We fit out delivery vehicles for business parks, and a client wants food and medicine taken from its shops to its tenants. We need a sidewalk delivery robot, watched by a remote operator, that we can adapt to that site.

1. It travels at a walking pace of 4 km/h and runs 3 hours on a charge with 30 kg aboard.
2. It has two lockers that open separately by code. Each takes 15 kg and an upright crate 210 mm wide, 450 mm deep and 380 mm high. It mustn't drive with a locker open.
3. It is at most 720 mm wide, 1,200 mm long and 1,300 mm high, and weighs at most 145 kg empty. It turns round on a 1.5 m wide footway.
4. It climbs ramps of 1 in 10 and kerbs of 20 mm, with at least 50 mm of ground clearance.
5. It works in rain and in air up to 35 °C, and the goods stay dry.
6. It stops when touched at the front or rear, and bystanders can stop it by hand. People will step on any ledge, so a ledge must bear 800 N.
7. An attendant with a key can push a dead robot away. Passers-by can't release it.
8. The operator sees all round and the ground ahead. Others see which way it will turn.
9. The site's chargers give 29.4 V and 10 A. The battery is changed without tools, and no electronics need the body lifted off.
10. The rear carries a changeable sign for the client, at least 170 by 90 mm.
11. We will take 40 a year, at a middling price. The maker is a small machine builder that cuts, folds, welds and machines metal. It can't pay for injection moulds.

## Design

**What the pavement asks of the wheels**

I size the drive at the brief's limit, 145 kg plus 30 kg, which is 1,717 N. On a 1 in 10 ramp the slope takes 171 N and rolling, at 3 per cent, about 52 N. With 270 mm driven wheels that is 223 × 0.135 / 2 = 15 N m each. The 20 mm kerb is harder. With half the weight on the front, 250 mm wheels need about 554 N of push from standstill, or 37 N m at each driven wheel.

Turning on a 1.5 m footway settles the running gear. Car-type steering needs a steering drive and shunting. Two driven rear wheels turn the robot on the spot, but then the nose must slide sideways. A 250 mm castor with 40 mm of trail sweeps 165 mm from its pivot. At the 470 mm front track it would reach 400 mm from the middle, and only 360 mm is allowed. So the front gets omni wheels, which need no swing room. Turning about the rear axle, the front corners sweep at most 0.83 m and the rear ones 0.42 m, which together take 1.25 m of footway.

Each omni wheel has five large and five small ribbed rubber rollers on one 250 mm circle. The small ones sit between the cupped ends of the large ones. That leaves gaps of about 13 mm in the tread, over which the wheel drops less than 0.2 mm. Forks of 7075 carry the pins and slide in radial slots of a turned hub. They are drawn out while the large rollers are laid in, then closed and screwed.

**25 to 1 beside a 270 mm wheel**

A 0.9 N m, 2,100 rpm motor needs about 25 to 1. One spur stage at module 1 with a 17-tooth pinion would want a 425 mm gear, larger than the wheel. Two stages of 17 to 85 fit. At 94 per cent efficiency they give 21 N m and 84 rpm, which is 4.3 km/h, and 42 N m at the driver's current limit. That covers the ramp's 15 and the kerb's 37.

The gears are case-hardened 16MnCr5. The case is milled from 6061 plate, since 80 a year don't pay for a casting die, and its 69 mm radius round the axle leaves 66 mm to the ground. The motor lies parallel to the axle, further inboard.

For a kerb taken at speed I allow 2.55 kN on one wheel, about six times its share of the weight. The tyre's middle is 60.5 mm outside the outer bearing, and the bearings are 49 mm apart. The outer one therefore sees 2.55 × 109.5 / 49 = 5.7 kN. A 6403, rated at 10.8 kN static, goes there and a 6203 inboard.

At the front, the same load acts 52 mm from the arm's face and bends the 15 mm stub axle to about 402 MPa. I make it of quenched and tempered 42CrMo4, which yields at 750. A 5.5 mm wire spring of 47 N/mm carries each arm through 10 degrees. A polyurethane buffer works over the last three, and a polyurethane ring in a slot of the side plate stops the arm both ways.

Spring-applied brakes of 1.2 N m on the motors give 2 × 1.2 × 25 / 0.135 = 444 N at the ground, against 171 N on the ramp. To push a dead robot, one lever pulls both brakes off through Bowden cables. It stands behind a magnetic flap at the rear. A key barrel blocks the lever's hub, so opening the flap alone releases nothing.

**Two upright crates**

Stacked lockers would need two 380 mm crates above a floor at about 480 mm, then the roof and the lidar. That passes 1,300 mm. I put them one behind the other, both opening to the right. Each is a welded tube of 2 mm 5052, 243 by 442 mm inside and 553 mm long. With the lock and its lead behind the door about 500 mm of depth is left, and screw heads leave about 237 mm of width.

The doors are folded 2 mm pans on three concealed hinges. A hollow sponge seal presses on the locker's edge: 1.38 m at 50 N/m is 69 N, which one hand can close. The hinges, the left panel and the roof are all screwed from inside the lockers, so nobody opens them from the street. Door and bolt contacts lie in the safety loop that permits driving.

**A chassis that takes feet and bumps**

The chassis is welded from 4 mm S235 side plates and 25 mm square tube. Folded 6 mm S355 beams carry the bumpers. Both bumpers form ledges, so a 40 × 20 × 2 mm tube lies under each. With 800 N in the middle of its 372 mm span it sees 74 N m on a section modulus of 1,440 mm³, or 52 MPa.

Pressure-sensitive edges run across both bumpers. They, two scanners, two roof buttons and a radio stop all act through a two-channel safety controller, which drops the contactors and the brakes.

**Skins without injection moulds**

Eleven large covers are vacuum-formed ASA and the face is polycarbonate, 3 mm thick, because simple moulds suit 40 a year. The cabin's sides lean inward by 1.4 degrees. Small covers with bosses, pins or deep pockets are sintered PA12. Straight side lenses are laser-cut acrylic. The lamp lenses at the corners are printed resin.

Rain will pass the seam under the roof, so a printed coaming stands 12 mm up behind the rim, squeezes a sponge strip there and drains outward. Sealant closes the frame plates round the lockers.

**Power, air and leads**

Seven lithium cells in series match the 29.4 V charger. The pack holds 25.2 V × 36 Ah = 907 Wh, so 3 hours allow 302 W. Electronics take an estimated 120 W, and level driving at 175 kg about 57 W at the wheels.

Two 80 mm fans, one in and one out, have their own ducts and belly grilles. At an estimated 12 l/s, 120 W warms the air by about 8 K.

Motor leads stay in the chassis. Data and 12 V leads rise through grommets behind the face and the rear hatch. Door leads climb the doors and loop over beside the hinges, above the crates, since a lower loop would hang in a crate's way. The Bowden sheaths bend at no less than 50 mm.

Four cameras look outward from the roof's edge under a 16-channel lidar. A depth camera in the face looks down at the ground ahead. Amber strips light the rear corners and the front lenses.

**Building it, and getting back in**

The chassis is welded and coated first. Bench-built gearboxes, arms and wheels follow, then the bumpers. The cabin is built separately, roof and left panel last, and set on four rubber isolators. Most of what comes off for service goes on afterwards. The motor driver, contactors and fuses come out from below once the undertray is off, and the belly units once the tubs are off too, two of them by screws from below with the battery out. The computer's tray draws out through the rear hatch. For the battery, two wing screws free the right skirt and one frees the pack.

**Check against the brief**

1. Speed: met, 4.3 km/h at rated motor speed. Three hours: to be tested.
2. Lockers: crate size met, with about 237 × 438 × 500 mm clear. The door's lead crosses in the 438 − 380 = 58 mm above the crate, but only about 4 mm clear of it where it enters the open mouth, so its sag and its slack for the door's swing are to be tried. 15 kg each: met, 147 N across the 243 mm floor bends a crate's length of it to 30 MPa, against a yield of about 65 at the weld along its middle. Separate codes: met, a keypad lock on each door; driving is barred with a door open.
3. Size: met, 650 mm wide over the camera hoods, 1,053 mm long over the safety edges and 1,150 mm high. Turning: met, 1.25 m, but only on slopes up to 3 per cent, for the reason under 6. Mass: the budget is 120 kg, but I expect nearer 128; to be weighed against 145.
4. Ramp: met, 15 of 21 N m. Clearance: met, 66 mm, or 63 mm under the side plates' front with the arms at their upper stops. Kerb: torque suffices, but a standing start needs a grip of about 0.65, doubtful on wet stone. So the robot takes kerbs rolling: lifting one end by 20 mm takes 858 × 0.02 = 17 J of the 108 J it carries at 4 km/h. Stopped at a kerb, it backs off 0.5 m, which takes 17 s at the reversing limit under 6. The motors' rated push less rolling, 311 − 52 = 259 N, then gives it those 108 J in 0.42 m. Grip, the rolling climb and the 2.55 kN allowance are to be tested.
5. Rain and heat: to be tested. I expect about 43 °C inside at 35 °C, without sun, whose share is still to be worked out.
6. Touch stop: provided, but at full speed and 175 kg the robot rolls on about 0.49 m: 0.10 m in the 0.08 s of delay that I allow below, and 0.39 m in braking. Braking unloads the rear wheels, so at a grip of 0.65 they hold only 318 of the brakes' 444 N. Down a 1 in 10 ramp it rolls on 0.95 m, and further in the wet. The scanners must act first, from beyond that distance, or the robot must go slower downhill; to be tested. They stand at the front corners and can't see behind, so the motor driver must hold reversing, and the tail's swing in a turn on the spot, to 0.03 m/s, a limit that isn't in the model yet. I allow 0.08 s for the edge, the controller and the brakes to act, which is 2.4 mm, and braking adds about 0.3 mm. That stays within the 3 mm of give that I ask of the edge after it switches. Delay and give are to be measured before release. On slopes over 3 per cent the robot would gather speed before the brakes bite, so there it neither backs downhill nor turns round; blocked on a climb, it waits. Half a turn takes the tail's corner through 0.42 × π = 1.32 m, or 44 s. Whether the site can work with that, and without turns on steeper slopes, is a question for the buyer. Hand stops: met, two on the roof. Ledge: 52 of 235 MPa in the tubes; the shells above them are to be tested. The scanner pods miss: 800 N acting 46 mm outside the side plate bends their 54 × 6 mm PA12 legs to 114 MPa, against a strength of about 48. Each needs a steel bracket, and then a test.
7. Release by key only: met. The force to push, with the gears turning the motors, is to be tested.
8. View: cameras on all four sides; coverage to be tested. Turn signals show at the corners only, because the flat side lenses are unlit. The front strips face mostly sideways; if they don't show from straight ahead, the eye lamps must signal too.
9. Charger and tool-free battery change: met. Electronics: met, nothing needs the cabin lifted.
10. Sign: met, 194 × 102 mm.
11. No injection moulds: met; tyres and rollers need compression moulds. Price: not costed. The many bonded blocks and seals avoid tooling but cost labour, which must be costed before release.

One more limit: the front wheels would lift at an estimated 0.43 g, so the driver limits acceleration to 0.3 g. On a 1 in 10 climb they would lift at 0.33 g, so the centre of mass must be measured first.

design.py (build123d, millimetres) builds the pieces and their assembly, and ends with product, the parts list, where each made piece names the folder of its shop programs. Its other words: bodies: what moves as one, the first standing still; joins: how the copies of a body hold; joints: a tree, each at 0 in the pose drawn; after: joints that move first; holds_by: the pair that keeps a setting, or hand, or load; stops: copies that meet at the end of a range; couples: gears, screws, belts and cables; rolls: how it runs on the floor; springs: their two ends; cables: drawn only; order: each copy with the way it comes from, and how far; show: about six seconds of the product at work; along: threaded on before the wire is fixed; bends: pressed aside as the other moves; carries: the load of its use; yearly: how many are made in a year; spec: the ratings, loads, sizes and flows of such a product; drives: what moves each axis; tools: tool points with their payload. Part 1 of 5:

FILE: design.py
"""Four-wheeled pavement delivery robot: two lockers on a wheelchair type base. x to its right, y forward, z up."""
import math
from functools import cache

from build123d import *


# ---- Axes
HEIGHT = 1150
REAR_Y, FRONT_Y, TRACK, FRONT_TRACK = -250, 250, 490, 470
TYRE_R, TYRE_W, OMNI_R = 135, 65, 125
ARM_LENGTH, ARM_SWING = 125, 10
PIVOT_Y = FRONT_Y - ARM_LENGTH
DOOR_SWING, BOLT_TRAVEL = 100, 8

# ---- Cabin skin: a plan outline, drawn in by an inset that changes with the height
WALL, SEAM, BOND = 3, 1, 0.15  # formed covers, the gap between two, and the bond line on a curved face
MID, HALF, LONG, TAPER = -25, 303, 490, 1.4
Z_BELLY, Z_WAIST, Z_HATCH, Z_EAVE, Z_CROWN = 308, 430, 772, 968, 1098
LEAN = (Z_EAVE - Z_WAIST) * math.tan(math.radians(TAPER))
REAR_PLAN = [(1, 0), (1, 0.25), (1, 0.52), (0.997, 0.76), (0.95, 0.92), (0.72, 0.982), (0.28, 1)]  # shares of HALF and LONG
FRONT_PLAN = [(1, 0), (1, 0.25), (1, 0.52), (0.997, 0.73), (0.9, 0.87), (0.58, 0.97), (0.2, 1)]
BELLY = [(112, Z_BELLY), (42, 312), (0, 362), (0, Z_WAIST)]  # inset, height
SIDE = [(0, Z_WAIST), (LEAN, Z_EAVE)]
DOME = [(LEAN, Z_EAVE), (LEAN + 2, 1062), (45, 1092), (240, Z_CROWN)]
BAND_LOW, BAND_HIGH, BAND_DIP = 980, 1022, 52  # the light band along the sides, and its drop at the ends
REAR_SWEEP, FRONT_SWEEP = (120, 215, 238, 277), (1, 160, 235, 277)  # where the band's edge rises, across the robot
AMBER_X, AMBER_Y, AMBER_MARGIN = 158, -418, 11
OPENING_REAR, OPENING_FRONT, HATCH_Y, FACE_Y, TUB_X = -351, 293, -393, 366, 90
PILLAR_TOP, LENS_T = Z_EAVE + 5, 5  # the front pillars end under their lenses; the printed lenses' thickness
HATCH_GAP, HATCH_SEAL = 2.5, 3.5  # round the rear hatch, and the free thickness of the sponge in it
FACE_GAP, FACE_SEAL = 2.5, 3.5  # down each side of the face, and the free thickness of the sponge in it
COAMING, COAMING_FOOT, COAMING_RISE, COAMING_JOINT = (8, 10.5), 10, 12, -10  # the lap behind the roof's rim: its depths, its heights and where two meet
ROOF_SEAL, ROOF_SEAL_T = (2, 10), 7  # its heights above the rim, and its free thickness, squeezed to 5 on the coaming
LAMP_BACK, FRONT_LAMP_Y, FRONT_LAMP_Z = 9, (300, 354), (988, 1002)  # the indicators' strips behind their lenses
RECESS, RECESS_Z, RECESS_Y = (226, 130), 544, -503
PLATE, PLATE_SCREW_X, PLATE_SCREW_Z = (194, 102), 57, 580
TAIL_X, TAIL_Z, TAIL_D = 218, 824, 76
HEADLAMP_X, HEADLAMP_Z, HEADLAMP_D = 160, 580, 98
EYE_X, EYE_Z, EYE_R, EYE_W, EYE_ARC = 150, 790, 50, 14, 58  # each eye is a ring of four arcs, lit one by one
EYE_LAMP_H, PANE, PANE_Z = 30, (56, 50, 8), 915  # the pane is the opening for the ground sensor, in the top of the face
GROUND_SENSOR, GROUND_AT, GROUND_TILT = (48, 24, 21), (0, 441, 928), 42  # with 30 degrees each way it sees the ground from 0.25 to 4.3 m before the bumper
VENT_Y, VENT_Z, VENT_PITCH, VENT_D = 335, 690, 13, 5
COVER_X, COVER_Y, COVER_R = 168, -335, 30  # the rear sensor cover in the roof
LIDAR_Y, LIDAR_Z, LIDAR_D, LIDAR_H = 378, 1055, 103, 72
HOOD_D, HOOD_WINDOW, NOSE_Y = 116, (1073, 1110), 463
SLEEVE_D, SLEEVE_LOW, LIDAR_SEAL, LIDAR_SEAL_Z = 111.5, LIDAR_Z - 2, 3, LIDAR_Z + 10  # the hood's sleeve and its O-ring
CAMERA_D, CAMERA_Z, SIDE_HOOD_W, SIDE_HOOD_X = 28, 1008, 116, 325
CAMERA_BODY, CAMERA_FLAT, CAMERA_SHOULDER = 24, 10.5, -4
HOOD_SCREW, SIDE_WAY_D, SIDE_WAY_Z = (262, 26), 16, 1046  # a side camera's lead passes the roof under its hood
HOOD_PANE, HOOD_PANE_AT, HOOD_PANE_TURN = (16, 44, 4), (298, MID + 42, 1012), 25  # in each hood's forward flank
REAR_CAMERA, REAR_CAMERA_Y, WINDOW, WINDOW_X, WINDOW_Z = (50, 56), -506, (46, 25), 133, 1001
REAR_CAMERA_BODY, REAR_CAMERA_BEZEL = 36, 5
DEPTH_SENSOR, DEPTH_Z = (70, 24), 396
STOP_X, STOP_Y, STOP_HOLE = 130, 265, 22.3  # IEC 60947-5-1 panel hole

# ---- Base skin
SKIRT_X, SKIRT_BACK, SKIRT_LOW, SKIRT_TOP, SKIRT_TAIL = 290, 193, 90, 306, 209
SKIRT_ENDS, SKIRT_SHOULDER, SKIRT_CORNER, SKIRT_EDGE = (-388, 243), 60, 40, 5
SKIRT_SEAM_Z, SKIRT_SEAM_FALL, SKIRT_SEAM_Y, SEAM_LINE = 287, 16, (-160, 185), (1.5, 0.4)  # the seams of skirts and pods are lines
ARCHES, LIP_X, LIP_W, LIP_ROOT, DRAFT = ((REAR_Y, TYRE_R, 145), (FRONT_Y, 140, 140)), 299, 15, 4, 3  # centre and radius of each wheel arch, and its lip
STRIP_Z, STRIP_H, STRIP_T = 158, 32, 12
CARRIER_H, CARRIER_T, CARRIER_NUT, CARRIER_PLAY = 14, 1.5, (10, 5), 0.3  # the steel strip inside a safety edge, and its room for a thick shell
REAR_BUMPER = dict(half=300, root=390, nose=522, top=207, bottom=98, corner=62, edge=22, slope=7, wrap=478, side=2, bow=0, scallops=())
FRONT_BUMPER = dict(half=300, root=402, nose=507, top=210, bottom=106, corner=42, edge=22, slope=3, wrap=425, side=9, bow=20, scallops=(-85, 85))
WAIST_Y, WAIST_X, REFLECTOR_X, REFLECTOR_Y, REFLECTOR_W = -437, 124, 171, -425, 66
FLAP_Y, FLAP_Z, FLAP_PIN, FLAP_SWING, CATCH_X, CATCH_Z, MAGNET = -433, 206.5, 5, 97.5, 81, 296, (8, 3)  # the waist hatch drops onto the shelf
POD_X, POD_Y, POD_D, POD_LOW, POD_TOP, POD_SEAM_Z, POD_NECK = 236, 418, 106, 272, 348, 302, 62
SCANNER, SCANNER_LUG, SCANNER_SCREWS = 40, 3, [(-27, 0), (27, 0)]

# ---- Chassis
PLATE_X, PLATE_T, PLATE_LOW, PLATE_END = 186, 4, 95, 385
TUBE, TUBE_WALL, RAIL_TOP, RAIL_FRONT = 25, 2, 286, 350
RAIL_X = PLATE_X - TUBE / 2
TOP_CROSS_Y, LOW_CROSS_Y = (-PLATE_END + TUBE / 2, RAIL_FRONT - TUBE / 2), (-60, 80, -334, 360)
TRAY_Z, TRAY_T, TRAY_X, BATTERY_Y, BATTERY, BATTERY_LUG, LUG_H = 125, 2, 275, 10, (270, 170, 118), 152, 10
DOCK_H, DOCK_X, DOCK_SCREWS = 80, -154, [(-160, -35), (-160, 35)]
UNDERTRAY_Y, UNDERTRAY_T, UNDERTRAY_SCREWS = (-388, 400), 2, (-90, 90)
STEP_TUBE, STEP_Y, STEP_NOSE = (500, 40, 20), (468, 450), 26  # under the rear and the front bumper's shelf, for a foot of 800 N
RIB_PLAY, RIB_RIM, RIB_X, RIB_ROOT = 0.5, 18, 287, 6  # a rib backs each corner of a bumper
PANEL_Z, PANEL_T, SWITCH_X, CHARGE_X, FREEWHEEL_X, FREEWHEEL_SCREWS = 234, 2, -60, -16, 50, [(-20, 0), (20, 0)]  # behind the waist hatch
MOUNT_T, ISOLATOR_X, ISOLATOR_Y, ISOLATOR_D, ISOLATOR_H, ISOLATOR_STUD = 5, 112, (-300, 200), 40, 20, 23
BEAM_T, BEAM_H, BEAM_Z, BEAM_LEG, BEAM_BOLTS, BEAM_SCREWS, EDGE_WAY, EDGE_HOLE = 6, 38, 152, 182, (147, 169), (-140, 0, 140), 70, 8
ARM_X, ARM_W, ARM_R, BUSH_D, BUSH_FLANGE, BUSH_L = 152, 62, 18, 24, 2.8, 18
PIVOT_D, PIVOT_WASHER = 20, (8.4, 30, 1.5)  # a kerb's 2.55 kN on each wheel bends the shaft to 303 MPa and the stub axles to 402; both yield at 750
SPRING_Y, SPRING_D, SPRING_WIRE, SPRING_FITTED, SPRING_FREE, SPRING_COILS, SPRING_SINK = 222, 36, 5.5, 90, 96, 7, 4  # 47 N/mm: 220 to 830 N at the wheel
BUFFER, BUFFER_GAP = (8.5, 20, 40), 12  # inside the spring: it damps the last 3 degrees and takes the wheel's load to 1.4 kN before the stop
SPRING_Z = OMNI_R + ARM_R - SPRING_SINK
BUMP_D = 36  # the polyurethane ring that stops the arm both ways, in the side plate's slot
PEG_Y, PEG_Z, PEG_D, SKIRT_BLOCK_Y = (-105, 118), 236, 12, (-40, 60)
COVER_FEET, WAIST_FEET, FOOT_T, FOOT_TOP = (-70, 70), (-148, -103, 103, 148), 8, RAIL_TOP - TUBE
POD_FEET, POD_SCREW_Z, POD_LEG = (305, 332), RAIL_TOP - TUBE / 2, 6

# ---- Drive unit: z along the axle from the side plate's inner face, x toward the motor
PINION_TEETH, GEAR_TEETH, FIRST_MODULE, FINAL_MODULE, BACKLASH = 17, 85, 1, 1.25, 0.1
STAGE = GEAR_TEETH / PINION_TEETH
LAY_X = FINAL_MODULE * (PINION_TEETH + GEAR_TEETH) / 2
MOTOR_X = LAY_X + FIRST_MODULE * (PINION_TEETH + GEAR_TEETH) / 2
DRIVE_TILT, AXLE_D = 30, 17
KEY, KEY_DEPTH, HUB_KEY_DEPTH, THREAD_ROOT = 5, 3, 2.3, 4.7  # DIN 6885 key and keyways; DIN 76 relief of an M12 thread
CASE_R, CASE_TAIL_R, CASE_RIM, CASE_FLOOR, CASE_DEPTH, CASE_BOSS = 69, 50, 12, 10, 44, (74, 15)
GASKET_T, LID_T = 0.5, 16
LID_Z = -CASE_DEPTH - GASKET_T
MOTOR_Z = LID_Z - LID_T
MOTOR_D, MOTOR_L, MOTOR_PILOT, MOTOR_PCD, BRAKE_L, BRAKE_PCD, ENCODER_L, ENCODER_PCD = 80, 70, 30, 60, 28, 58, 16, 34
SHAFT_TAIL, TARGET_D, TARGET_L, TARGET_GRIP, TARGET_PLAY, ENCODER_GAP = 4, 11, 7, 3.5, 0.04, 1  # the motor's shaft behind the brake, and the magnet's cap on it
FINAL_Z, FINAL_W, FIRST_Z, FIRST_W = -29, 17, -41, 10
RELEASE_PIVOT, RELEASE_EYE, RELEASE_Z, RELEASE_SWING, FREEWHEEL_SWING = -42, -70, -6.5, 12, 90  # a brake's release lever, and the hand lever that pulls both
B6203, B6000, B6002 = (17, 24.4, 40, 12), (10, 15.1, 26, 8), (15, 20.4, 32, 9)  # bore, inner ring, outside, width
B6403 = (17, 32.4, 62, 17)  # next to the wheel: a 20 mm kerb puts 5.7 kN on it, against a static rating of 10.8
K5, N7, PIN_PRESS, END_FLOAT = 0.01, 0.02, 0.02, 0.2  # grip of a turning journal, of a turning hub and of a pin's hole; play of a shaft along its axis
OUTER_BEARING_Z, HUB_Z, WEB_Z, RIM_D, RIM_BORE, RIM_W = -CASE_FLOOR, 17, 47, 222, 208, 58
TYRE_Z, TREAD_BLOCKS = TRACK / 2 - PLATE_X, 48

# ---- Omni wheel: z along the axle from the wheel's middle
ROLLER_PAIRS, LARGE_AT, LARGE_HALF, SMALL_AT, SMALL_HALF, RIB_PITCH = 5, 96, 38, 111, 27, 9
CORE_D, CUP_R, CUP_FLOOR, PIN_SEAT, FORK, SUPPORT_T = 40, (12, 17.9), 21, 22, 28, 12
STEM_W, STEM_END, STEM_SINK, STEM_PLAY, RING_SPREAD = 16, 30, 2, 0.05, 30  # a fork's stem, and its slot in the hub
LARGE_PIN, SMALL_PIN, LARGE_SLEEVE, SMALL_SLEEVE = (8, 55), (6, 70), 16, 11
OMNI_FLANGE, OMNI_BOSS, OMNI_HALF, SUPPORT_SCREWS, COVER_SCREW_R = (124, 8), 42, 20, (36, 54), 48

# ---- Cabin frame and lockers
BELLY_Z, BELLY_T, DECK_Z, DECK_T, TOP_Z, TOP_T = Z_BELLY + WALL, 3, 452, 4, 966, 3
FLOOR_Z, LOFT_Z = DECK_Z + DECK_T, TOP_Z + TOP_T
SHORT_POSTS, TALL_X, TALL_Y = [(s * ISOLATOR_X, y) for y in ISOLATOR_Y for s in (1, -1)], 242, (-366, 303)  # a short post stands on each isolator
TUB_SCREWS, TUB_TONGUE = [(140, -352), (150, -92), (150, 290)], [(x, -370) for x in (-78, 78)]
DOOR_X, DOOR_W, DOOR_H, DOOR_Z, DOOR_T, DOOR_DEPTH, DOOR_EDGES = 285, 291, 490, 459, 2, 18, (-55, 282)
DOOR_MID = DOOR_Z + DOOR_H / 2
HINGE_IN, HINGE_BACK, HINGE_Z, HINGE_SCREW, HINGE_LEAF = 10, 9, (-170, 0, 170), 28, 34
HINGE_FOOT, FOOT_SCREW, FOOT_SLOT = (9, 7, 18), 11, 3  # a hinge is screwed from inside its locker, through slots that set the door's height
CLEAT, CLEAT_STEP = (22, 14, 30), (11, 6)  # the left panel's cleats are stepped round its seals
FRAME_X, FRAME_T, FRAME_SCREW_Z, MULLION_W = 257, 3, (500, 710, 920), 40
LOCKER_X, LOCKER_MARGIN, LOCKER_T, BEARER_X, BEARER_W, BEARER_SCREWS = 276.5, 22, 2, 150, 12, (-280, -30, 220)
LOCKER_W, LOCKER_H = DOOR_W - 2 * LOCKER_MARGIN, DOOR_H - 2 * LOCKER_MARGIN
LOCKER_Y = [edge - DOOR_W / 2 for edge in DOOR_EDGES]
LOCK, LOCK_IN, LOCK_Z, LOCK_CUT = (160, 98), 17, 711, (30, 165, 66)
SEAL_W, SEAL_T, SEAL_WALL, SEAL_BITE, SEAL_VENT, PILLAR_AT, PILLAR_D = 12, 10, 1.2, 0.4, 2, (40, 50), 20
BLOCK, BLOCK_HOLE, INSERT = (34, 16, 20), 25, (6, 8)
REAR_WEB, FRONT_WEB, BRACKET_T, BRACKET_TOP, BRACKET_FEET, FOOT_HOLE = -447, 365, 3, 900, (-150, 0, 150), 18
SERVICE_WEB, SERVICE_W, SERVICE_Z, SERVICE_WINDOW = REAR_WEB - BRACKET_T, 294, (500, 676), (248, 497, Z_HATCH - SEAM)  # the computer's tray
SERVICE_SCREWS, BAY_WAY_D = [(s * 137, z) for s in (1, -1) for z in (515, 660)], 60
RIVET_X, RIVET_Y, WAY_X, WAY_Y, WAY_D = 243, (-270, 0, 270), 60, (-355, 305), 44
FAN, FAN_X, FAN_PITCH, FAN_H, BAY_Y = 80, -60, 71.5, 25, (-370, 305)
DUCT_MOUTH, DUCT_WALL, DUCT_FLANGE, DUCT_SHIFT = (130, 36), 2, 6, 10
DUCT_Y = [y + DUCT_SHIFT for y in BAY_Y]
BOARD, BOARD_T, BOARD_HOLES, BOARD_Y, STANDOFF_D, STANDOFF_H = (130, 90), 1.6, (118, 78), -95, 4.2, 12
SPEAKER_Y, SPEAKER_D = 222, 76  # it sounds down through the belly
CLEAR = {3: 3.4, 4: 4.5, 5: 5.5, 6: 6.6, 8: 9}  # ISO 273 medium
LEAD_IN, RIVET_HOLE, SMALL_CLEAR, DRIVER_WAY = 0.5, 4.1, 3.9, 14
PILOT, SMALL_PILOT = 3.8, 2.8  # for 4.8 and 3.5 thread-forming screws
LOW = (Align.CENTER, Align.CENTER, Align.MIN)


# ================================================================ shapes that many pieces start from
def box(x0, x1, y0, y1, z0, z1):
    return Solid.make_box(x1 - x0, y1 - y0, z1 - z0, Plane((x0, y0, z0)))


def rod(d, start, way, length):
    return Solid.make_cylinder(d / 2, length, Plane(start, z_dir=way))


def polar(r, angle, x=0):
    return (x + r * math.cos(math.radians(angle)), r * math.sin(math.radians(angle)))


def slope(angle):
    return math.tan(math.radians(angle))


def four(dx, dy):
    """A screw pattern: the corners of a rectangle, or two in a row where one pitch is 0."""
    return sorted({(i * dx / 2 + 0, j * dy / 2 + 0) for i in (-1, 1) for j in (-1, 1)})


def drill(spots, d, z=-500, depth=2000):
    """Holes along z in the piece that is being built."""
    add([rod(d, (x, y, z), (0, 0, 1), depth) for x, y in spots], mode=Mode.SUBTRACT)


def lead_in(spots, d, z, way):
    """A chamfer at the mouth of bores that open at z, up (1) or down (-1)."""
    add([Solid.make_cone(d / 2 + LEAD_IN, d / 2 - LEAD_IN, 2 * LEAD_IN, Plane((x, y, z), z_dir=(0, 0, -way))) for x, y in spots], mode=Mode.SUBTRACT)


def punch(spots, d):
    """Holes in the sketch that is being drawn."""
    add([Face(Wire.make_circle(d / 2, Plane((x, y, 0)))) for x, y in spots], mode=Mode.SUBTRACT)


def turned(profile):
    """A round piece from its half section, (radius, z)."""
    with BuildPart() as p:
        with BuildSketch(Plane.XZ):
            Polygon(*profile, align=None)
        revolve(axis=Axis.Z)
    return p.part


def ring(bore, outside, length, c=0.3):
    a, b = bore / 2, outside / 2
    return [(a + c, 0), (b - c, 0), (b, c), (b, length - c), (b - c, length), (a + c, length), (a, length - c), (a, c)]


def other_hand(piece):
    with BuildPart() as p:
        add(piece)
        mirror(about=Plane.YZ, mode=Mode.REPLACE)
    return p.part


def folded(line, thickness, width, radius=None):
    """Bent sheet from its middle line in y and z, centred along x; the inside radius is one thickness, unless it is given."""
    with BuildPart() as p:
        with BuildSketch(Plane.YZ):
            with BuildLine():
                FilletPolyline(*line, radius=(radius or thickness) + thickness / 2)
            trace(line_width=thickness)
        extrude(amount=width / 2, both=True)
    return p.part


def plan(inset, z, depth=0):
    """The cabin's outline at one height, depth inside its skin."""
    ends = []
    for way, shape in ((-1, REAR_PLAN), (1, FRONT_PLAN)):
        half = [Vector(u * (HALF - inset), MID + way * v * (LONG - inset), z) for u, v in shape]
        poles = half + [Vector(-p.X, p.Y, z) for p in half[::-1]]
        out = [(b - a).normalized().cross(Vector(0, 0, way)) for a, b in zip(poles, poles[1:])]
        poles = [p - (a + b) * (depth / (1 + a.dot(b))) for p, a, b in zip(poles, out[:1] + out, out + out[-1:])]
        ends.append(Edge.make_bspline(poles, [0] * 3 + list(range(len(poles) - 2)) + [len(poles) - 3] * 3, 3))
    return ends


def rows(profile, depth, count):
    curve = Edge.make_bezier(*profile)
    spots = [(curve @ (k / (count - 1)), curve % (k / (count - 1))) for k in range(count)]
    return [(p.X, p.Y - depth * t.X, depth * t.Y) for p, t in spots]


@cache
def cabin(depth=0):
    """The whole cabin as one body, depth inside its skin: belly, sides and dome."""
    belly, side, dome = rows(BELLY, depth, 10), rows(SIDE, depth, 2), rows(DOME, depth, 20)
    belly[-1] = side[0] = (0, Z_WAIST, depth)
    dome[0] = side[1] = (LEAN, Z_EAVE, depth)
    zones = [Solid.make_loft([Wire(plan(*row)) for row in zone]) for zone in (belly, side, dome)]
    inner = lambda f: f.geom_type == GeomType.PLANE and Z_BELLY + 50 < f.center().Z < Z_CROWN - 50
    return Solid(Shell([f for zone in zones for f in zone.faces() if not inner(f)])).fix()


def skin(region, outer=0, inner=WALL):
    """The layer of the cabin between two depths, inside a region."""
    with BuildPart() as p:
        add(region)
        add(cabin(outer), mode=Mode.INTERSECT)
        add(cabin(inner), mode=Mode.SUBTRACT)
    return p.part


def on_skin(start, way, depth=0):
    """Where a line from inside the cabin leaves it, with z along the outward normal."""
    hits = [h for f in cabin(depth).faces() for h in f.find_intersection_points(Axis(start, way))]
    point, normal = max(hits, key=lambda h: h[0].dot(Vector(way)))
    return Plane(point, z_dir=normal * math.copysign(1, normal.dot(Vector(way))))


@cache
def above(level, dip=BAND_DIP):
    """All that lies above an edge of the light band: level along the sides, sweeping down at both ends."""
    with BuildPart() as p:
        for way, (a, b, c, d) in ((1, REAR_SWEEP), (-1, FRONT_SWEEP)):
            with BuildSketch(Plane.XZ.offset(-MID)):
                with BuildLine():
                    Line((-a, level - dip), (a, level - dip))
                    for s in (-1, 1):
                        Bezier((s * a, level - dip), (s * b, level - dip), (s * c, level), (s * d, level))
                    Polyline((d, level), (400, level), (400, 1300), (-400, 1300), (-400, level), (-d, level))
                make_face()
            extrude(amount=way * 600)
    return p.part


LOWER_DIP = BAND_DIP + 7
HEADLAMPS = [on_skin((s * HEADLAMP_X, 0, HEADLAMP_Z), (0, 1, 0)) for s in (1, -1)]
STOPS = [on_skin((s * STOP_X, MID - s * STOP_Y, Z_EAVE), (0, 0, 1)) for s in (1, -1)]
HOOD_SCREWS = [on_skin((s * HOOD_SCREW[0], MID + k * HOOD_SCREW[1], Z_EAVE), (0, 0, 1)) for s in (1, -1) for k in (1, -1)]
PILLARS = [(s * PILLAR_AT[0], y + s * PILLAR_AT[1]) for y in LOCKER_Y for s in (1, -1)]
TUB_HOLES = [((x, y), CLEAR[5]) for x, y in TUB_SCREWS] + [((ISOLATOR_X - 9, y), ISOLATOR_D + 22) for y in ISOLATOR_Y]  # open inward, so that a tub slides off


def block_place(start, way, sag=0.1):
    """A cover block on the inside of the skin: its top at the height of start, its length pointing inward."""
    wall = on_skin((start[0], start[1], start[2] - BLOCK[2] / 2), way, WALL)
    inward = Vector(-wall.z_dir.X, -wall.z_dir.Y, 0).normalized()
    return Plane(wall.origin + inward * sag, x_dir=inward, z_dir=(0, 0, 1)).location


def block_hole(place):
    at = (place * Pos(BLOCK_HOLE, 0, 0)).position
    return (round(at.X, 1), round(at.Y, 1))


HATCH_BLOCKS = [block_place((0, -412, z), (s, 0, 0), 0.2) for s in (1, -1) for z in (DECK_Z - 0.4, FLOOR_Z + 0.4 + BLOCK[2])]  # they straddle the deck's edge
FACE_CLIPS, FACE_BLOCKS = ([block_place((x, 0, z), (0, 1, 0), 0.25 if abs(x) > 150 else 0.1) for x in row]
                           for z, row in ((DECK_Z, (-235, -70, 70, 235)), (TOP_Z, (-190, -110, 110, 190))))
PILLAR_BLOCKS = [block_place((0, y, z), (s, 0, 0), 0.3) for s in (1, -1) for y, z in ((328, DECK_Z), (350, TOP_Z))]
UPPER_BLOCKS = [block_place((x, 0, BRACKET_TOP), (0, -1, 0)) for x in (-150, 150)] + [block_place((0, -400, TOP_Z), (s, 0, 0), 0.25) for s in (1, -1)]
REAR_PILLAR_FOOT = (272, -372)


# ================================================================ cabin covers
def make_roof():
    with BuildPart() as p:
        add(skin(above(BAND_HIGH)))
        with BuildSketch(Plane.XY.offset(900)):
            with Locations((0, COVER_Y - 150)):
                RectangleRounded(2 * COVER_X, 300, COVER_R)
        extrude(amount=300, mode=Mode.SUBTRACT)
        drill([(0, LIDAR_Y)], SLEEVE_D + 0.5)
        add(rod(CAMERA_D + 4, (0, LIDAR_Y, CAMERA_Z), (0, 1, 0), 100), mode=Mode.SUBTRACT)
        add([rod(STOP_HOLE, stop.origin - stop.z_dir * 10, stop.z_dir, 20) for stop in STOPS], mode=Mode.SUBTRACT)
        add([rod(CLEAR[5], at.origin - at.z_dir * 10, at.z_dir, 20) for at in HOOD_SCREWS], mode=Mode.SUBTRACT)
        add(rod(SIDE_WAY_D, (-HALF, MID, SIDE_WAY_Z), (1, 0, 0), 2 * HALF), mode=Mode.SUBTRACT)
    return p.part


def along_rim(region, low, high, outer, inner):
    """The layer of the cabin between two depths and two heights above the roof's rim, inside a region."""
    with BuildPart() as p:
        add(region)
        add(above(BAND_HIGH + low), mode=Mode.INTERSECT)
        add(above(BAND_HIGH + high), mode=Mode.SUBTRACT)
    return skin(p.part, outer, inner)


def roof_seal(y0, y1):
    """Sponge strip, stuck inside the rim of the roof and the sensor cover and drawn at its free thickness; two lengths are butt-glued
    into a ring under the side hoods"""
    return along_rim(box(-350, 350, y0, y1, 900, 1100), *ROOF_SEAL, WALL + 0.05, WALL + ROOF_SEAL_T)


def make_rear_roof_seal():
    return roof_seal(-550, MID - BOND / 2)


def make_front_roof_seal():
    return roof_seal(MID + BOND / 2, 550)


def coaming(y0, y1):
    """Bonded behind the covers under the roof, it stands up behind the rim and bears the seal. Its foot is a gutter, which drains outward
    through the seam"""
    with BuildPart() as p:
        add(along_rim(box(BOND / 2, 350, y0, y1, 900, 1100), -COAMING_FOOT, COAMING_RISE, WALL + BOND, COAMING[1]))
        add((box(-20, 350, y0 - 5, y1 + 5, 900, 1050) & above(BAND_HIGH - SEAM)) - cabin(COAMING[0]), mode=Mode.SUBTRACT)
    return p.part


def eave_room():
    """What the eave and its lenses take of a coaming's foot."""
    top = LENS_H - 2 + BOND
    with BuildPart() as p:
        with BuildSketch(Plane.XZ.offset(-OPENING_FRONT)):
            Polygon(up_lens(0, EAVE_T + BOND), up_lens(top, EAVE_T + BOND), up_lens(top, BOND), up_lens(LENS_H + 2, BOND), up_lens(LENS_H + 2, -20),
                    up_lens(0, -20), align=None)
        extrude(amount=OPENING_FRONT - OPENING_REAR)
    return p.part


@cache
def make_right_rear_coaming():
    with BuildPart() as p:
        add(coaming(-550, OPENING_REAR - BOND))
        add(skin(box(REAR_SWEEP[0] - SEAM, 400, -600, OPENING_REAR, 900, 1100), -2, LENS_T + BOND), mode=Mode.SUBTRACT)
    return p.part


@cache
def make_right_side_coaming():
    with BuildPart() as p:
        add(skin(box(200, 350, OPENING_REAR, COAMING_JOINT - BOND, BAND_HIGH - COAMING_FOOT, BAND_HIGH + COAMING_RISE), WALL + BOND, COAMING[1]))
        add(box(200, 350, OPENING_REAR - 5, COAMING_JOINT + 5, BAND_HIGH - SEAM, 1050) - cabin(COAMING[0]), mode=Mode.SUBTRACT)
        add(eave_room(), mode=Mode.SUBTRACT)
    return p.part


@cache
def make_right_front_coaming():
    with BuildPart() as p:
        add(coaming(COAMING_JOINT, FACE_Y - FACE_GAP))
        add(eave_room(), mode=Mode.SUBTRACT)
        add(skin(box(200, 400, OPENING_FRONT - SEAM, FACE_Y, 900, 1100), -2, LENS_T + BOND), mode=Mode.SUBTRACT)
    return p.part


@cache
def make_right_face_coaming():
    with BuildPart() as p:
        add(coaming(FACE_Y, 550))
    return p.part


def make_left_rear_coaming():
    return other_hand(make_right_rear_coaming())


def make_left_side_coaming():
    return other_hand(make_right_side_coaming())


def make_left_front_coaming():
    return other_hand(make_right_front_coaming())


def make_left_face_coaming():
    return other_hand(make_right_face_coaming())


@cache
def make_right_face_seal():
    """A sponge T in the gap beside the face, from under the deck to the top of the coamings. It is stuck behind the pillar and its lens, laps
    behind the face, and is drawn at its free thickness"""
    y, low, high = FACE_Y - FACE_GAP, Z_WAIST + SEAM / 2, BAND_HIGH - 20
    with BuildPart() as p:
        add(skin(box(200, 400, y, y + FACE_SEAL, low, 1100) - above(BAND_HIGH + COAMING_RISE), 0.5, COAMING[1]))
        add(along_rim(box(200, 400, y - 5, y + 10, 900, 1100), -SEAM, COAMING_RISE + 5, 0, COAMING[0]), mode=Mode.SUBTRACT)
        add(skin(box(200, 400, y - 5, y + FACE_SEAL + 6, low + 1, high), WALL + 0.05, LENS_T + 2))
        add(skin(box(200, 400, y - 10, y, PILLAR_TOP, 1100), 0, LENS_T + 0.05), mode=Mode.SUBTRACT)
        add(skin(box(200, 400, y - 10, y + 15, low - 5, high - 5), LENS_T + 2.5, 20), mode=Mode.SUBTRACT)
    return p.part


def make_left_face_seal():
    return other_hand(make_right_face_seal())


def make_upper_rear_panel():
    with BuildPart() as p:
        add(skin(box(-400, 400, -600, OPENING_REAR, Z_HATCH, 1000)))
        add(above(BAND_LOW, LOWER_DIP), mode=Mode.SUBTRACT)
        add([rod(TAIL_D + 1, (s * TAIL_X, -600, TAIL_Z), (0, 1, 0), 160) for s in (1, -1)], mode=Mode.SUBTRACT)
    return p.part


@cache
def hatch_body(depth):
    """The cabin's rear with the dished recess for the marking plate."""
    grow = depth * slope(17.5)
    with BuildPart() as dish:
        for y, out in ((RECESS_Y + depth, grow - 11), (RECESS_Y + depth - 14, grow + 9)):
            with BuildSketch(Plane.XZ.offset(-y)):
                with Locations((0, RECESS_Z)):
                    RectangleRounded(RECESS[0] + 2 * out, RECESS[1] + 2 * out, 24 + out)
        loft()
    with BuildPart() as p:
        add(box(-400, 400, -600, HATCH_Y + 20, Z_WAIST - 20, Z_HATCH + 20))
        add(cabin(depth), mode=Mode.INTERSECT)
        add(dish.part, mode=Mode.SUBTRACT)
    return p.part


def hatch_field(inset):
    """The opening that the tubs, pillars and upper panel leave for the rear hatch, less an inset."""
    return box(-400, 400, -600, HATCH_Y + SEAM - inset, Z_WAIST - SEAM / 2 + inset, Z_HATCH - inset)


def make_hatch_seal():
    """A sponge lip round the hatch's edge, stuck to its inside and drawn at its free thickness"""
    with BuildPart() as p:
        add(skin(hatch_field(HATCH_GAP - HATCH_SEAL) - hatch_field(HATCH_GAP + 8), 0.5, WALL + 1.5))
        add(skin(hatch_field(HATCH_GAP), -2, WALL + 0.05), mode=Mode.SUBTRACT)
        add(box(-400, 400, -422, -402.5, Z_WAIST + 1, 480), mode=Mode.SUBTRACT)  # room for the blocks
        add(skin(box(-400, 400, -423, -402, Z_WAIST, Z_WAIST - SEAM / 2 + HATCH_GAP), 0.5, WALL))
    return p.part


def make_rear_hatch():
    with BuildPart() as p:
        add(hatch_field(HATCH_GAP))
        add(hatch_body(0), mode=Mode.INTERSECT)
        add(hatch_body(WALL), mode=Mode.SUBTRACT)
        add([rod(CLEAR[4], (s * PLATE_SCREW_X, -520, PLATE_SCREW_Z), (0, 1, 0), 40) for s in (1, -1)], mode=Mode.SUBTRACT)
    return p.part


def make_marking_plate():
    with BuildPart() as p:
        with BuildSketch():
            RectangleRounded(*PLATE, 12)
            punch([(s * PLATE_SCREW_X, PLATE_SCREW_Z - RECESS_Z) for s in (1, -1)], CLEAR[4])
        extrude(amount=1)
    return p.part


@cache
def make_right_rear_pillar():
    with BuildPart() as p:
        add(skin(box(200, 400, HATCH_Y + SEAM, OPENING_REAR, Z_WAIST + SEAM / 2, Z_HATCH - SEAM)))
        x, y = REAR_PILLAR_FOOT
        add(box(x - 8, 400, y - 10, y + 10, DECK_Z - 18, DECK_Z) & cabin(WALL / 2))  # foot under the deck
        add(box(DOOR_X - 3, 400, OPENING_REAR - WALL, OPENING_REAR, FLOOR_Z + 2, Z_HATCH - 3) & cabin(WALL / 2))  # rib, bonded to the jamb
        drill([REAR_PILLAR_FOOT], PILOT, DECK_Z - 20, 20)
    return p.part


def make_left_rear_pillar():
    return other_hand(make_right_rear_pillar())


@cache
def make_right_tub():
    with BuildPart() as p:
        add(skin(box(TUB_X, 400, -600, FACE_Y - SEAM, 300, Z_WAIST - SEAM / 2)))
        for at, d in TUB_HOLES:
            drill([at], d)
    return p.part


def make_left_tub():
    return other_hand(make_right_tub())


def make_tub_centre():
    half = TUB_X - SEAM
    with BuildPart() as p:
        add(skin(box(-half, half, -600, -355, 300, Z_WAIST - SEAM / 2)))
        w, h = DEPTH_SENSOR
        add(box(-w / 2 - 3, w / 2 + 3, -600, -490, DEPTH_Z - h / 2 - 3, DEPTH_Z + h / 2 + 3) & cabin(WALL / 2))
        add(box(-w / 2 - BOND, w / 2 + BOND, -600, -493, DEPTH_Z - h / 2 - BOND, DEPTH_Z + h / 2 + BOND), mode=Mode.SUBTRACT)
        add(rod(12, (0, -500, DEPTH_Z), (0, 1, 0), 20), mode=Mode.SUBTRACT)
        drill(TUB_TONGUE, CLEAR[5], 300, 20)
        add(box(-DUCT_MOUTH[0] / 2, DUCT_MOUTH[0] / 2, DUCT_Y[0] - DUCT_MOUTH[1] / 2, 0, 300, 320), mode=Mode.SUBTRACT)  # the air's way in
    return p.part


@cache
def make_right_front_pillar():
    with BuildPart() as p:
        add(skin(box(200, 400, OPENING_FRONT, FACE_Y - FACE_GAP, Z_WAIST + SEAM / 2, PILLAR_TOP)))
        add([rod(VENT_D, (250, VENT_Y, VENT_Z + k * VENT_PITCH), (1, 0, 0), 60) for k in range(4)], mode=Mode.SUBTRACT)
    return p.part


def make_left_front_pillar():
    return other_hand(make_right_front_pillar())


def eye_arc(x, y, quarter, shrink=0):
    """One arc of an eye, as a face about a centre; quarter 0 is the upper one toward +x."""
    with BuildSketch(mode=Mode.PRIVATE) as s:
        with BuildLine(mode=Mode.PRIVATE):
            arc = CenterArc((x, y), EYE_R, 90 * quarter + 45 - EYE_ARC / 2, EYE_ARC)
        SlotArc(arc, EYE_W - 2 * shrink)
    return s.face()


EYE_BACK = FRONT_WEB + BRACKET_T + EYE_LAMP_H + 1  # the light pipes begin just before the lamps


def light_pipe(side, quarter, shrink=0):
    return Solid.extrude(Plane.XZ.offset(-EYE_BACK).location * eye_arc(side * EYE_X, EYE_Z, quarter, shrink), (0, 100, 0))


GROUND_EYE = Plane(GROUND_AT, x_dir=(-1, 0, 0), z_dir=(0, 1, -slope(GROUND_TILT)))


def pane(grow=0):
    """The opening in the top of the face, drawn out along y."""
    with BuildPart() as p:
        with BuildSketch(Plane.XZ.offset(-400)):
            with Locations((0, PANE_Z)):
                RectangleRounded(PANE[0] + 2 * grow, PANE[1] + 2 * grow, PANE[2] + grow)
        extrude(amount=-70)
    return p.part


def make_sensor_pocket():
    """Bonded behind the pane, it closes the opening and tilts the ground sensor, which goes in from outside"""
    w, h, deep = GROUND_SENSOR
    floor = Plane(on_skin((0, 0, PANE_Z - PANE[1] / 2), (0, 1, 0), WALL).origin, z_dir=(0, 1, 0.5))  # it drains over the pane's sill
    hollow = lambda wall: pane(wall).split(GROUND_EYE.offset(-wall)).split(floor.offset(-wall - 1))
    with BuildPart() as p:
        add([hollow(WALL), GROUND_EYE.location * box(-w / 2 - WALL, w / 2 + WALL, -h / 2 - WALL, h / 2 + WALL, -deep - WALL, 0), skin(pane(10), 1, 2 * WALL)])
        add(cabin(WALL + BOND), mode=Mode.INTERSECT)
        add([hollow(0), GROUND_EYE.location * box(-w / 2 - BOND, w / 2 + BOND, -h / 2 - BOND, h / 2 + BOND, -deep, 40)], mode=Mode.SUBTRACT)
        add(rod(12, GROUND_AT, -GROUND_EYE.z_dir, 2 * deep), mode=Mode.SUBTRACT)
    return p.part


def make_face_panel():
    with BuildPart() as p:
        add(skin(box(-400, 400, FACE_Y, 600, 300, 1100)))
        add(above(BAND_HIGH - SEAM), mode=Mode.SUBTRACT)
        add([rod(HEADLAMP_D + 2 * BOND, at.origin - at.z_dir * 30, at.z_dir, 40) for at in HEADLAMPS], mode=Mode.SUBTRACT)
        add([light_pipe(side, quarter) for side in (1, -1) for quarter in range(4)], mode=Mode.SUBTRACT)
        add(pane(), mode=Mode.SUBTRACT)
    return p.part


@cache
def make_right_brow():
    with BuildPart() as p:
        add(light_pipe(1, 0, BOND))
        add(cabin(-0.5), mode=Mode.INTERSECT)
    return p.part


def make_left_brow():
    return other_hand(make_right_brow())


@cache
def make_right_eye():
    """The light pipes of the three other arcs, joined by a web behind the face."""
    with BuildPart() as p:
        add([light_pipe(1, quarter, BOND) for quarter in (1, 2, 3)])
        add(cabin(-0.5), mode=Mode.INTERSECT)
        with BuildSketch(Plane.XZ.offset(-EYE_BACK)):
            with BuildLine(mode=Mode.PRIVATE):
                arc = CenterArc((EYE_X, EYE_Z), EYE_R, 135, 180)
            SlotArc(arc, EYE_W - 2)
        extrude(amount=-6)
    return p.part


def make_left_eye():
    return other_hand(make_right_eye())


def band(region, margin=SEAM / 2, outer=0, inner=WALL):
    """A length of the light band."""
    with BuildPart() as p:
        add(region)
        add(above(BAND_LOW + margin, LOWER_DIP), mode=Mode.INTERSECT)
        add(above(BAND_HIGH - margin), mode=Mode.SUBTRACT)
    return skin(p.part, outer, inner)


def make_rear_lens():
    x = REAR_SWEEP[0] - SEAM / 2
    with BuildPart() as p:
        add(skin(box(-x, x, -600, -450, BAND_LOW - LOWER_DIP + SEAM / 2, BAND_HIGH - BAND_DIP - SEAM / 2)))
    return p.part


@cache
def make_right_corner_lens():
    x = REAR_SWEEP[0]
    with BuildPart() as p:
        add(band(box(x, 400, -600, OPENING_REAR, 900, 1100), inner=LENS_T))
        tabs = [box(x - 14, x + 20, -600, -450, 904, 958), box(272, 400, -386, OPENING_REAR - 2, 972, 992)]  # laps behind the panel and the lens
        add([skin(tab, WALL + BOND, 7) for tab in tabs])
        add(band(box(AMBER_X, 400, -600, AMBER_Y, 900, 1100), AMBER_MARGIN, -2, 9), mode=Mode.SUBTRACT)
    return p.part


def make_left_corner_lens():
    return other_hand(make_right_corner_lens())


@cache
def make_right_amber_lens():
    with BuildPart() as p:
        add(band(box(AMBER_X + BOND, 400, -600, AMBER_Y - BOND, 900, 1100), AMBER_MARGIN + BOND, -0.5, LENS_T))
    return p.part


def make_left_amber_lens():
    return other_hand(make_right_amber_lens())


@cache
def make_right_front_lens():
    with BuildPart() as p:
        add(skin(box(200, 400, OPENING_FRONT, FACE_Y - FACE_GAP, PILLAR_TOP + SEAM / 2, 1100), 0, LENS_T))
        add(above(BAND_HIGH - SEAM / 2), mode=Mode.SUBTRACT)
        add(skin(box(200, 400, OPENING_FRONT + 4, 322, 955, 985), WALL + BOND, 7))  # lap behind the pillar
    return p.part


def make_left_front_lens():
    return other_hand(make_right_front_lens())


@cache
def make_right_indicator():
    """A flexible LED strip, bonded behind the whole length of the amber lens"""
    with BuildPart() as p:
        add(band(box(AMBER_X + 1, 400, -600, AMBER_Y - 1, 900, 1100), AMBER_MARGIN + 2, LENS_T + BOND, LAMP_BACK))
    return p.part


@cache
def make_right_front_indicator():
    """It shines ahead and to the side through the smoked front lens"""
    with BuildPart() as p:
        add(skin(box(200, 400, *FRONT_LAMP_Y, *FRONT_LAMP_Z), LENS_T + BOND, LAMP_BACK))
    return p.part


def make_left_indicator():
    return other_hand(make_right_indicator())


def make_left_front_indicator():
    return other_hand(make_right_front_indicator())


SIDE_LENSES = [(OPENING_REAR + SEAM / 2, MID - SIDE_HOOD_W / 2 - SEAM), (MID + SIDE_HOOD_W / 2 + SEAM, OPENING_FRONT - SEAM / 2)]
LENS_H, LENS_LEAN, LENS_X, EAVE_T = 41, 10, 286, 2.5


def side_lens(length):
    with BuildPart() as p:
        with BuildSketch():
            Rectangle(length, LENS_H, align=(Align.CENTER, Align.MIN))
        extrude(amount=WALL)
    return p.part


def make_long_side_lens():
    return side_lens(SIDE_LENSES[0][1] - SIDE_LENSES[0][0])


def make_short_side_lens():
    return side_lens(SIDE_LENSES[1][1] - SIDE_LENSES[1][0])


def make_sensor_cover():
    """The rear of the roof, with the camera's visor, the aerial ridge and a window."""
    w, h = REAR_CAMERA
    with BuildPart() as bumps:
        with BuildSketch(Plane.XZ.offset(-REAR_CAMERA_Y + 3)):
            with Locations((0, CAMERA_Z + 4)):
                RectangleRounded(w + 12, h + 16, 12)
        with BuildSketch(Plane.XZ.offset(455)):
            with Locations((0, CAMERA_Z + 8)):
                RectangleRounded(w + 56, h + 26, 22)
        loft()
        for x, low, high, r in ((0, (-462, 1040), (-392, 1088), 22), (44, (-452, 1044), (-420, 1064), 14)):
            way = Vector(0, high[0] - low[0], high[1] - low[1])
            with BuildSketch(Plane((x, *low), x_dir=way, z_dir=(1, 0, 0))):
                SlotCenterPoint((way.length / 2, 0), (0, 0), 2 * r)
                split(bisect_by=Plane.XZ)
            revolve(axis=Axis((x, *low), way))
        add(cabin(WALL / 2), mode=Mode.SUBTRACT)
    with BuildPart() as p:
        with BuildSketch(Plane.XY.offset(BAND_HIGH - BAND_DIP + SEAM / 2)):
            with Locations((0, COVER_Y - 150)):
                RectangleRounded(2 * COVER_X - SEAM, 300 - SEAM, COVER_R)
        extrude(amount=200)
        add(above(BAND_HIGH + SEAM / 4), mode=Mode.INTERSECT)
        add(skin(p.part, 0, 4), mode=Mode.REPLACE)
        clear = BAND_HIGH + COAMING_RISE + 3
        add(skin(box(-200, 200, -600, -400, 900, 1100) - above(clear), WALL, 9), mode=Mode.SUBTRACT)  # the roof's seal runs on behind it
        with BuildSketch(Plane.XY.offset(900)):  # a lap, bonded under the roof all round
            with Locations((0, COVER_Y - 150)):
                RectangleRounded(2 * (COVER_X + 12), 324, COVER_R + 12)
                RectangleRounded(2 * (COVER_X - 10), 280, COVER_R - 10, mode=Mode.SUBTRACT)
        add(skin(extrude(amount=300, mode=Mode.PRIVATE) & above(clear + 1), WALL + BOND, 6))
        add(bumps.part)
        for half_w, half_h, y in ((w / 2, h / 2, REAR_CAMERA_Y + REAR_CAMERA_BEZEL), (REAR_CAMERA_BODY / 2, REAR_CAMERA_BODY / 2, -440)):
            add(box(-half_w - BOND, half_w + BOND, -600, y + BOND, CAMERA_Z - half_h - BOND, CAMERA_Z + half_h + BOND), mode=Mode.SUBTRACT)
        a, b = WINDOW
        add(box(WINDOW_X - a / 2 - BOND, WINDOW_X + a / 2 + BOND, -600, -440, WINDOW_Z - b / 2 - BOND, WINDOW_Z + b / 2 + BOND), mode=Mode.SUBTRACT)
        add([skin(box(x - 0.5, x + 0.5, -600, -450, 900, 1040), -2, 1) for x in (-64, 64)], mode=Mode.SUBTRACT)  # shut lines
    return p.part


FRONT_CAMERA = Plane((0, NOSE_Y - 1, CAMERA_Z), x_dir=(1, 0, 0), z_dir=(0, 1, 0))

SIDE_CAMERA = Plane((SIDE_HOOD_X - 13, MID, CAMERA_Z - 2), x_dir=(0, -1, 0), z_dir=(1, 0, -0.25))
HOOD_PANE_FLOOR = Plane(HOOD_PANE_AT, x_dir=polar(1, -HOOD_PANE_TURN), z_dir=polar(1, 90 - HOOD_PANE_TURN))


def camera_seat(plane):
    """A shoulder sets a camera's depth and a flat its horizon"""
    body = rod(CAMERA_BODY + 2 * BOND, (0, 0, 0), (0, 0, -1), 50) - box(-20, 20, CAMERA_FLAT + BOND, 20, -50, 0)
    return [plane.location * solid for solid in (body, rod(CAMERA_D + 2 * BOND, (0, 0, CAMERA_SHOULDER), (0, 0, 1), 16))]


def make_lidar_hood():
    """The cap over the lidar, with the nose that holds the front camera."""
    r = HOOD_D / 2
    with BuildPart() as p:
        for z, grow, tail in ((1020, 2, 70), (HEIGHT, -2, 14)):
            with BuildSketch(Plane.XY.offset(z)):
                with Locations((0, LIDAR_Y - tail / 2)):
                    SlotCenterToCenter(tail, HOOD_D + 2 * grow, rotation=90)
        loft()
        fillet(p.edges().group_by(Axis.Z)[-1], 18)
        with Locations((0, LIDAR_Y, HOOD_WINDOW[1] + 4)):
            Torus(r - 2, 4.5)
        with BuildPart() as nose:
            with BuildSketch(Plane.YZ):
                Polygon((LIDAR_Y, 973), (NOSE_Y, 973), (NOSE_Y, 1015), (LIDAR_Y + r + 5, HOOD_WINDOW[0] - 3), (LIDAR_Y, HOOD_WINDOW[0] - 3), align=None)
            extrude(amount=r - 3, both=True)
            fillet([e for e in nose.edges().filter_by(Axis.X) if 1000 < e.center().Z < 1020], 60)
            fillet([e for e in nose.edges().filter_by(Plane.YZ) if abs(e.center().X) > 1 and e.center().Y > LIDAR_Y + r and e.center().Z > 975], 22)
        with BuildSketch(Plane.XZ.offset(-NOSE_Y - 6)):
            add(visor(29, 5, 4 - CAMERA_Z))
        extrude(amount=25)
        add(cabin(-BOND), mode=Mode.SUBTRACT)
        low, high = HOOD_WINDOW
        # a sleeve reaches down through the roof and seals on the lidar's foot, so that rain leaves by the window's sill
        add(rod(SLEEVE_D, (0, LIDAR_Y, SLEEVE_LOW), (0, 0, 1), high - 10 - SLEEVE_LOW))
        drill([(0, LIDAR_Y)], LIDAR_D + 1, 900, low - 900)
        drill([(0, LIDAR_Y)], LIDAR_D + 4, low, LIDAR_Z + LIDAR_H + 10 - low)
        drill([(0, LIDAR_Y)], LIDAR_D + 1.6 * LIDAR_SEAL, LIDAR_SEAL_Z - 2, 4)
        lead_in([(0, LIDAR_Y)], LIDAR_D + 1, SLEEVE_LOW, -1)
        with BuildSketch(Plane.XZ.offset(-290)):  # vent slot in the back of the cap
            with Locations((0, LIDAR_Z + LIDAR_H - 3)):
                SlotOverall(16, 4)
        extrude(amount=-40, mode=Mode.SUBTRACT)
        with BuildSketch(Plane.YZ):
            Polygon((LIDAR_Y - 12, low + 19), (LIDAR_Y + 36, low), (500, low), (500, high), (LIDAR_Y - 12, high), align=None)
        extrude(amount=80, both=True, mode=Mode.SUBTRACT)
        add(camera_seat(FRONT_CAMERA), mode=Mode.SUBTRACT)
    return p.part


def visor(r, width, drop=0):
    """The arc over a camera, as a face whose y points up."""
    with BuildSketch(mode=Mode.PRIVATE) as s:
        with BuildLine(mode=Mode.PRIVATE):
            arc = CenterArc((0, -drop), r, 25, 130)
        SlotArc(arc, width)
    return s.face()


@cache
def make_side_hood():
    """The ear that stands out from the roof's right edge over a side camera."""
    with BuildPart() as p:
        for x, width, top, r in ((125, 120, 1094, 4), (200, 116, 1090, 10), (262, SIDE_HOOD_W - 1, 1073, 22), (300, 100, 1055, 26),
                                 (SIDE_HOOD_X, 62, 1036, 20)):
            with BuildSketch(Plane.YZ.offset(x)):
                with Locations((MID, top)):
                    RectangleRounded(width, top - 950, r, align=(Align.CENTER, Align.MAX))
        loft()
        add([box(0, 400, -200, 200, 900, BAND_LOW + SEAM), box(0, 180, -200, 200, 900, 1200)], mode=Mode.SUBTRACT)
        add(rod(140, SIDE_CAMERA.origin, SIDE_CAMERA.z_dir, 40) & box(0, 400, -200, 200, 900, 1028), mode=Mode.SUBTRACT)
        with BuildSketch(Plane(SIDE_CAMERA.origin, x_dir=(0, 1, 0), z_dir=SIDE_CAMERA.z_dir).offset(-1)):
            add(visor(17, 3))
        extrude(amount=9)
        add(cabin(-BOND), mode=Mode.SUBTRACT)
        add(camera_seat(SIDE_CAMERA), mode=Mode.SUBTRACT)
        with BuildSketch(HOOD_PANE_FLOOR):
            RectangleRounded(*(size + 2 * BOND for size in HOOD_PANE[:2]), HOOD_PANE[2] + BOND)
        extrude(amount=20, mode=Mode.SUBTRACT)
        with BuildSketch(Plane.XZ.offset(-MID)):  # the lead's way up to its hole in the roof, open below
            Polygon((250, 1012), (300, 1012), (296, SIDE_WAY_Z), (250, SIDE_WAY_Z + 12), align=None)
        extrude(amount=SIDE_WAY_D / 2, both=True, mode=Mode.SUBTRACT)
        add([rod(PILOT, at.origin, at.z_dir, 12) for at in HOOD_SCREWS[:2]], mode=Mode.SUBTRACT)
    return p.part


def make_left_side_hood():
    return other_hand(make_side_hood())


def make_hood_pane():
    with BuildPart() as p:
        with BuildSketch():
            RectangleRounded(*HOOD_PANE)
        extrude(amount=WALL)
    return p.part


# ================================================================ base covers
def skirt_x(z, depth=0):
    return SKIRT_X - depth - (z - SKIRT_LOW) * slope(TAPER)


@cache
@cache
def skirt_body(depth):
    """The right skirt as a full body, depth inside its skin; the wheel arches have raised lips and are drawn in as tunnels."""
    back, top, low, fall = SKIRT_BACK - 12, SKIRT_TOP + 1 - depth, SKIRT_LOW - 15, 5.5
    with BuildPart() as p:
        with BuildSketch(Plane.XZ):
            with BuildLine():
                FilletPolyline((skirt_x(low, depth), low), (skirt_x(top - fall, depth), top - fall), (back, top), radius=SKIRT_SHOULDER - depth)
                Polyline((back, top), (back, low), (skirt_x(low, depth), low))
            make_face()
        extrude(amount=500, both=True)
        creases = lambda: [e for e in p.edges() if e.center().X > back + 1 and e.center().Z > low + 1 and crease(p.part, e)]
        split(bisect_by=Plane((SKIRT_X, SKIRT_ENDS[0], SKIRT_TAIL), z_dir=(0.4, -1, 0.34)).offset(-depth), keep=Keep.BOTTOM)
        fillet([e for e in creases() if e.center().Y < REAR_Y], SKIRT_CORNER - depth)
        for y, z, r in ARCHES:
            lip, axis = r + LIP_W - depth, Plane((LIP_X - 110, y, z), x_dir=(0, 0, -1), z_dir=(1, 0, 0))
            add(Solid.make_cone(lip + (110 - depth) * slope(DRAFT), lip + depth * slope(DRAFT), 110 - depth, axis) & box(back + 20, 400, -600, 600, low, 400))
        fillet([e for e in creases() if back + 21 < e.center().X < LIP_X - depth - 1 and e.geom_type != GeomType.CIRCLE and abs(e.center().Y) < 480],
               LIP_ROOT + depth)
        split(bisect_by=Plane((SKIRT_X, SKIRT_ENDS[1], SKIRT_TOP), z_dir=(0.25, 1, 0)).offset(-depth), keep=Keep.BOTTOM)
        for y, z, r in ARCHES:
            add(Solid.make_cone(r + depth - 120 * slope(DRAFT), r + depth + 10 * slope(DRAFT), 130,
                                Plane((SKIRT_X - 120, y, z), x_dir=(0, 0, -1), z_dir=(1, 0, 0))), mode=Mode.SUBTRACT)
        with BuildSketch(Plane.XZ.offset(-REAR_Y)):
            Polygon((170, 0), (300, 0), (300, SKIRT_TAIL + depth + 6), (170, SKIRT_TAIL + depth - 1), align=None)
        extrude(amount=300, mode=Mode.SUBTRACT)
        fillet(creases(), SKIRT_EDGE - depth)
    return p.part


def crease(solid, edge):
    """Whether two faces meet at an angle along this edge."""
    normals = [f.normal_at(edge @ 0.5) for f in solid.faces() if any(edge.is_same(e) for e in f.edges())]
    return len(normals) == 2 and normals[0].dot(normals[1]) < 0.99


@cache
def make_right_skirt():
    with BuildPart() as p:
        add(box(SKIRT_BACK, 400, -600, 600, SKIRT_LOW, 400))
        add(skirt_body(0), mode=Mode.INTERSECT)
        add(skirt_body(WALL), mode=Mode.SUBTRACT)
        width, deep = SEAM_LINE
        seams = [Pos(SKIRT_BACK, 0, SKIRT_SEAM_Z) * Rot(0, SKIRT_SEAM_FALL, 0) * box(-10, 150, -600, REAR_Y, 0, width),
                 *(box(SKIRT_BACK - 10, 400, y, y + width, SKIRT_TAIL, 400) for y in SKIRT_SEAM_Y)]
        add([seam - skirt_body(deep) for seam in seams], mode=Mode.SUBTRACT)
    return p.part


def make_left_skirt():
    return other_hand(make_right_skirt())


def bumper_plan(b, depth=0):
    """A bumper's outline from above, as a line that runs from one root round the nose to the other."""
    x, root = b["half"] - depth, b["root"] - 12
    shoulder = b["nose"] - depth - b["bow"]
    half = [(x, root), (x - (shoulder - root) * slope(b["side"]), shoulder)] + [(PLATE_X + 4, b["nose"] - depth)] * bool(b["bow"])
    radii = [b["corner"] - depth] + [90 - depth] * bool(b["bow"])
    with BuildLine() as line:
        FilletPolyline(*half, *[(-x, y) for x, y in half[::-1]], radius=radii + radii[::-1])
    return line.wire()


def bumper_body(b, depth):
    """A bumper with its nose toward +y."""
    with BuildPart() as p:
        outline = bumper_plan(b, depth)
        extrude(Face(Wire([*outline.edges(), Edge.make_line(outline @ 1, outline @ 0)])), 300, dir=(0, 0, 1))
        for z, way in ((b["top"], (0, slope(b["slope"]), 1)), (b["bottom"], (0, slope(3), -1))):
            split(bisect_by=Plane((0, b["root"], z), z_dir=way).offset(-depth), keep=Keep.BOTTOM)
        creases = lambda: [e for e in p.edges() if e.center().Y > b["root"] and crease(p.part, e)]
        fillet(creases(), b["edge"] - depth)
        for x in b["scallops"]:  # dents in the lower edge
            add(rod(2 * (32 + depth), (x, b["root"], b["bottom"] - 54), (0, 1, slope(22)), 160), mode=Mode.SUBTRACT)
            fillet(creases(), 7 - depth)
    return p.part


def bumper_shell(b):
    with BuildPart() as p:
        add(box(-400, 400, b["root"], 600, 0, 300))
        add(bumper_body(b, 0), mode=Mode.INTERSECT)
        add(bumper_body(b, WALL), mode=Mode.SUBTRACT)
        add([rod(CLEAR[5], (x, b["nose"] - 10, STRIP_Z), (0, 1, 0), 20) for x in (*BEAM_SCREWS, EDGE_WAY)], mode=Mode.SUBTRACT)
    return p.part


def make_rear_bumper():
    return bumper_shell(REAR_BUMPER)


def make_front_bumper():
    return bumper_shell(FRONT_BUMPER)


def edge_layer(b, outer, inner, height):
    """A band round a bumper's nose, between two distances from its skin."""
    out, back = bumper_plan(b, -outer), bumper_plan(b, -inner)
    with BuildPart() as p:
        extrude(Face(Wire([*out.edges(), *back.edges(), Edge.make_line(out @ 0, back @ 0), Edge.make_line(out @ 1, back @ 1)])), 300, dir=(0, 0, 1))
        with BuildSketch(Plane.YZ):
            with Locations((b["wrap"] + (STRIP_H - height) / 2, STRIP_Z)):
                RectangleRounded(300, height, height / 2 - 2, align=(Align.MIN, Align.CENTER))
        extrude(amount=400, both=True, mode=Mode.INTERSECT)
    return p.part


def edge_holes(b, d, depth, places):
    return [rod(d, (x, b["nose"] + CARRIER_PLAY, STRIP_Z), (0, 1, 0), depth) for x in places]


def safety_edge(b):
    """A pressure-sensitive rubber edge, moulded on its carrier."""
    with BuildPart() as p:
        add(edge_layer(b, STRIP_T, 0.05, STRIP_H))
        add(edge_layer(b, CARRIER_PLAY + CARRIER_T, -1, CARRIER_H), mode=Mode.SUBTRACT)
        add(edge_holes(b, *CARRIER_NUT, BEAM_SCREWS) + edge_holes(b, CLEAR[5], CARRIER_NUT[1] + 1, (*BEAM_SCREWS, EDGE_WAY)), mode=Mode.SUBTRACT)
    return p.part
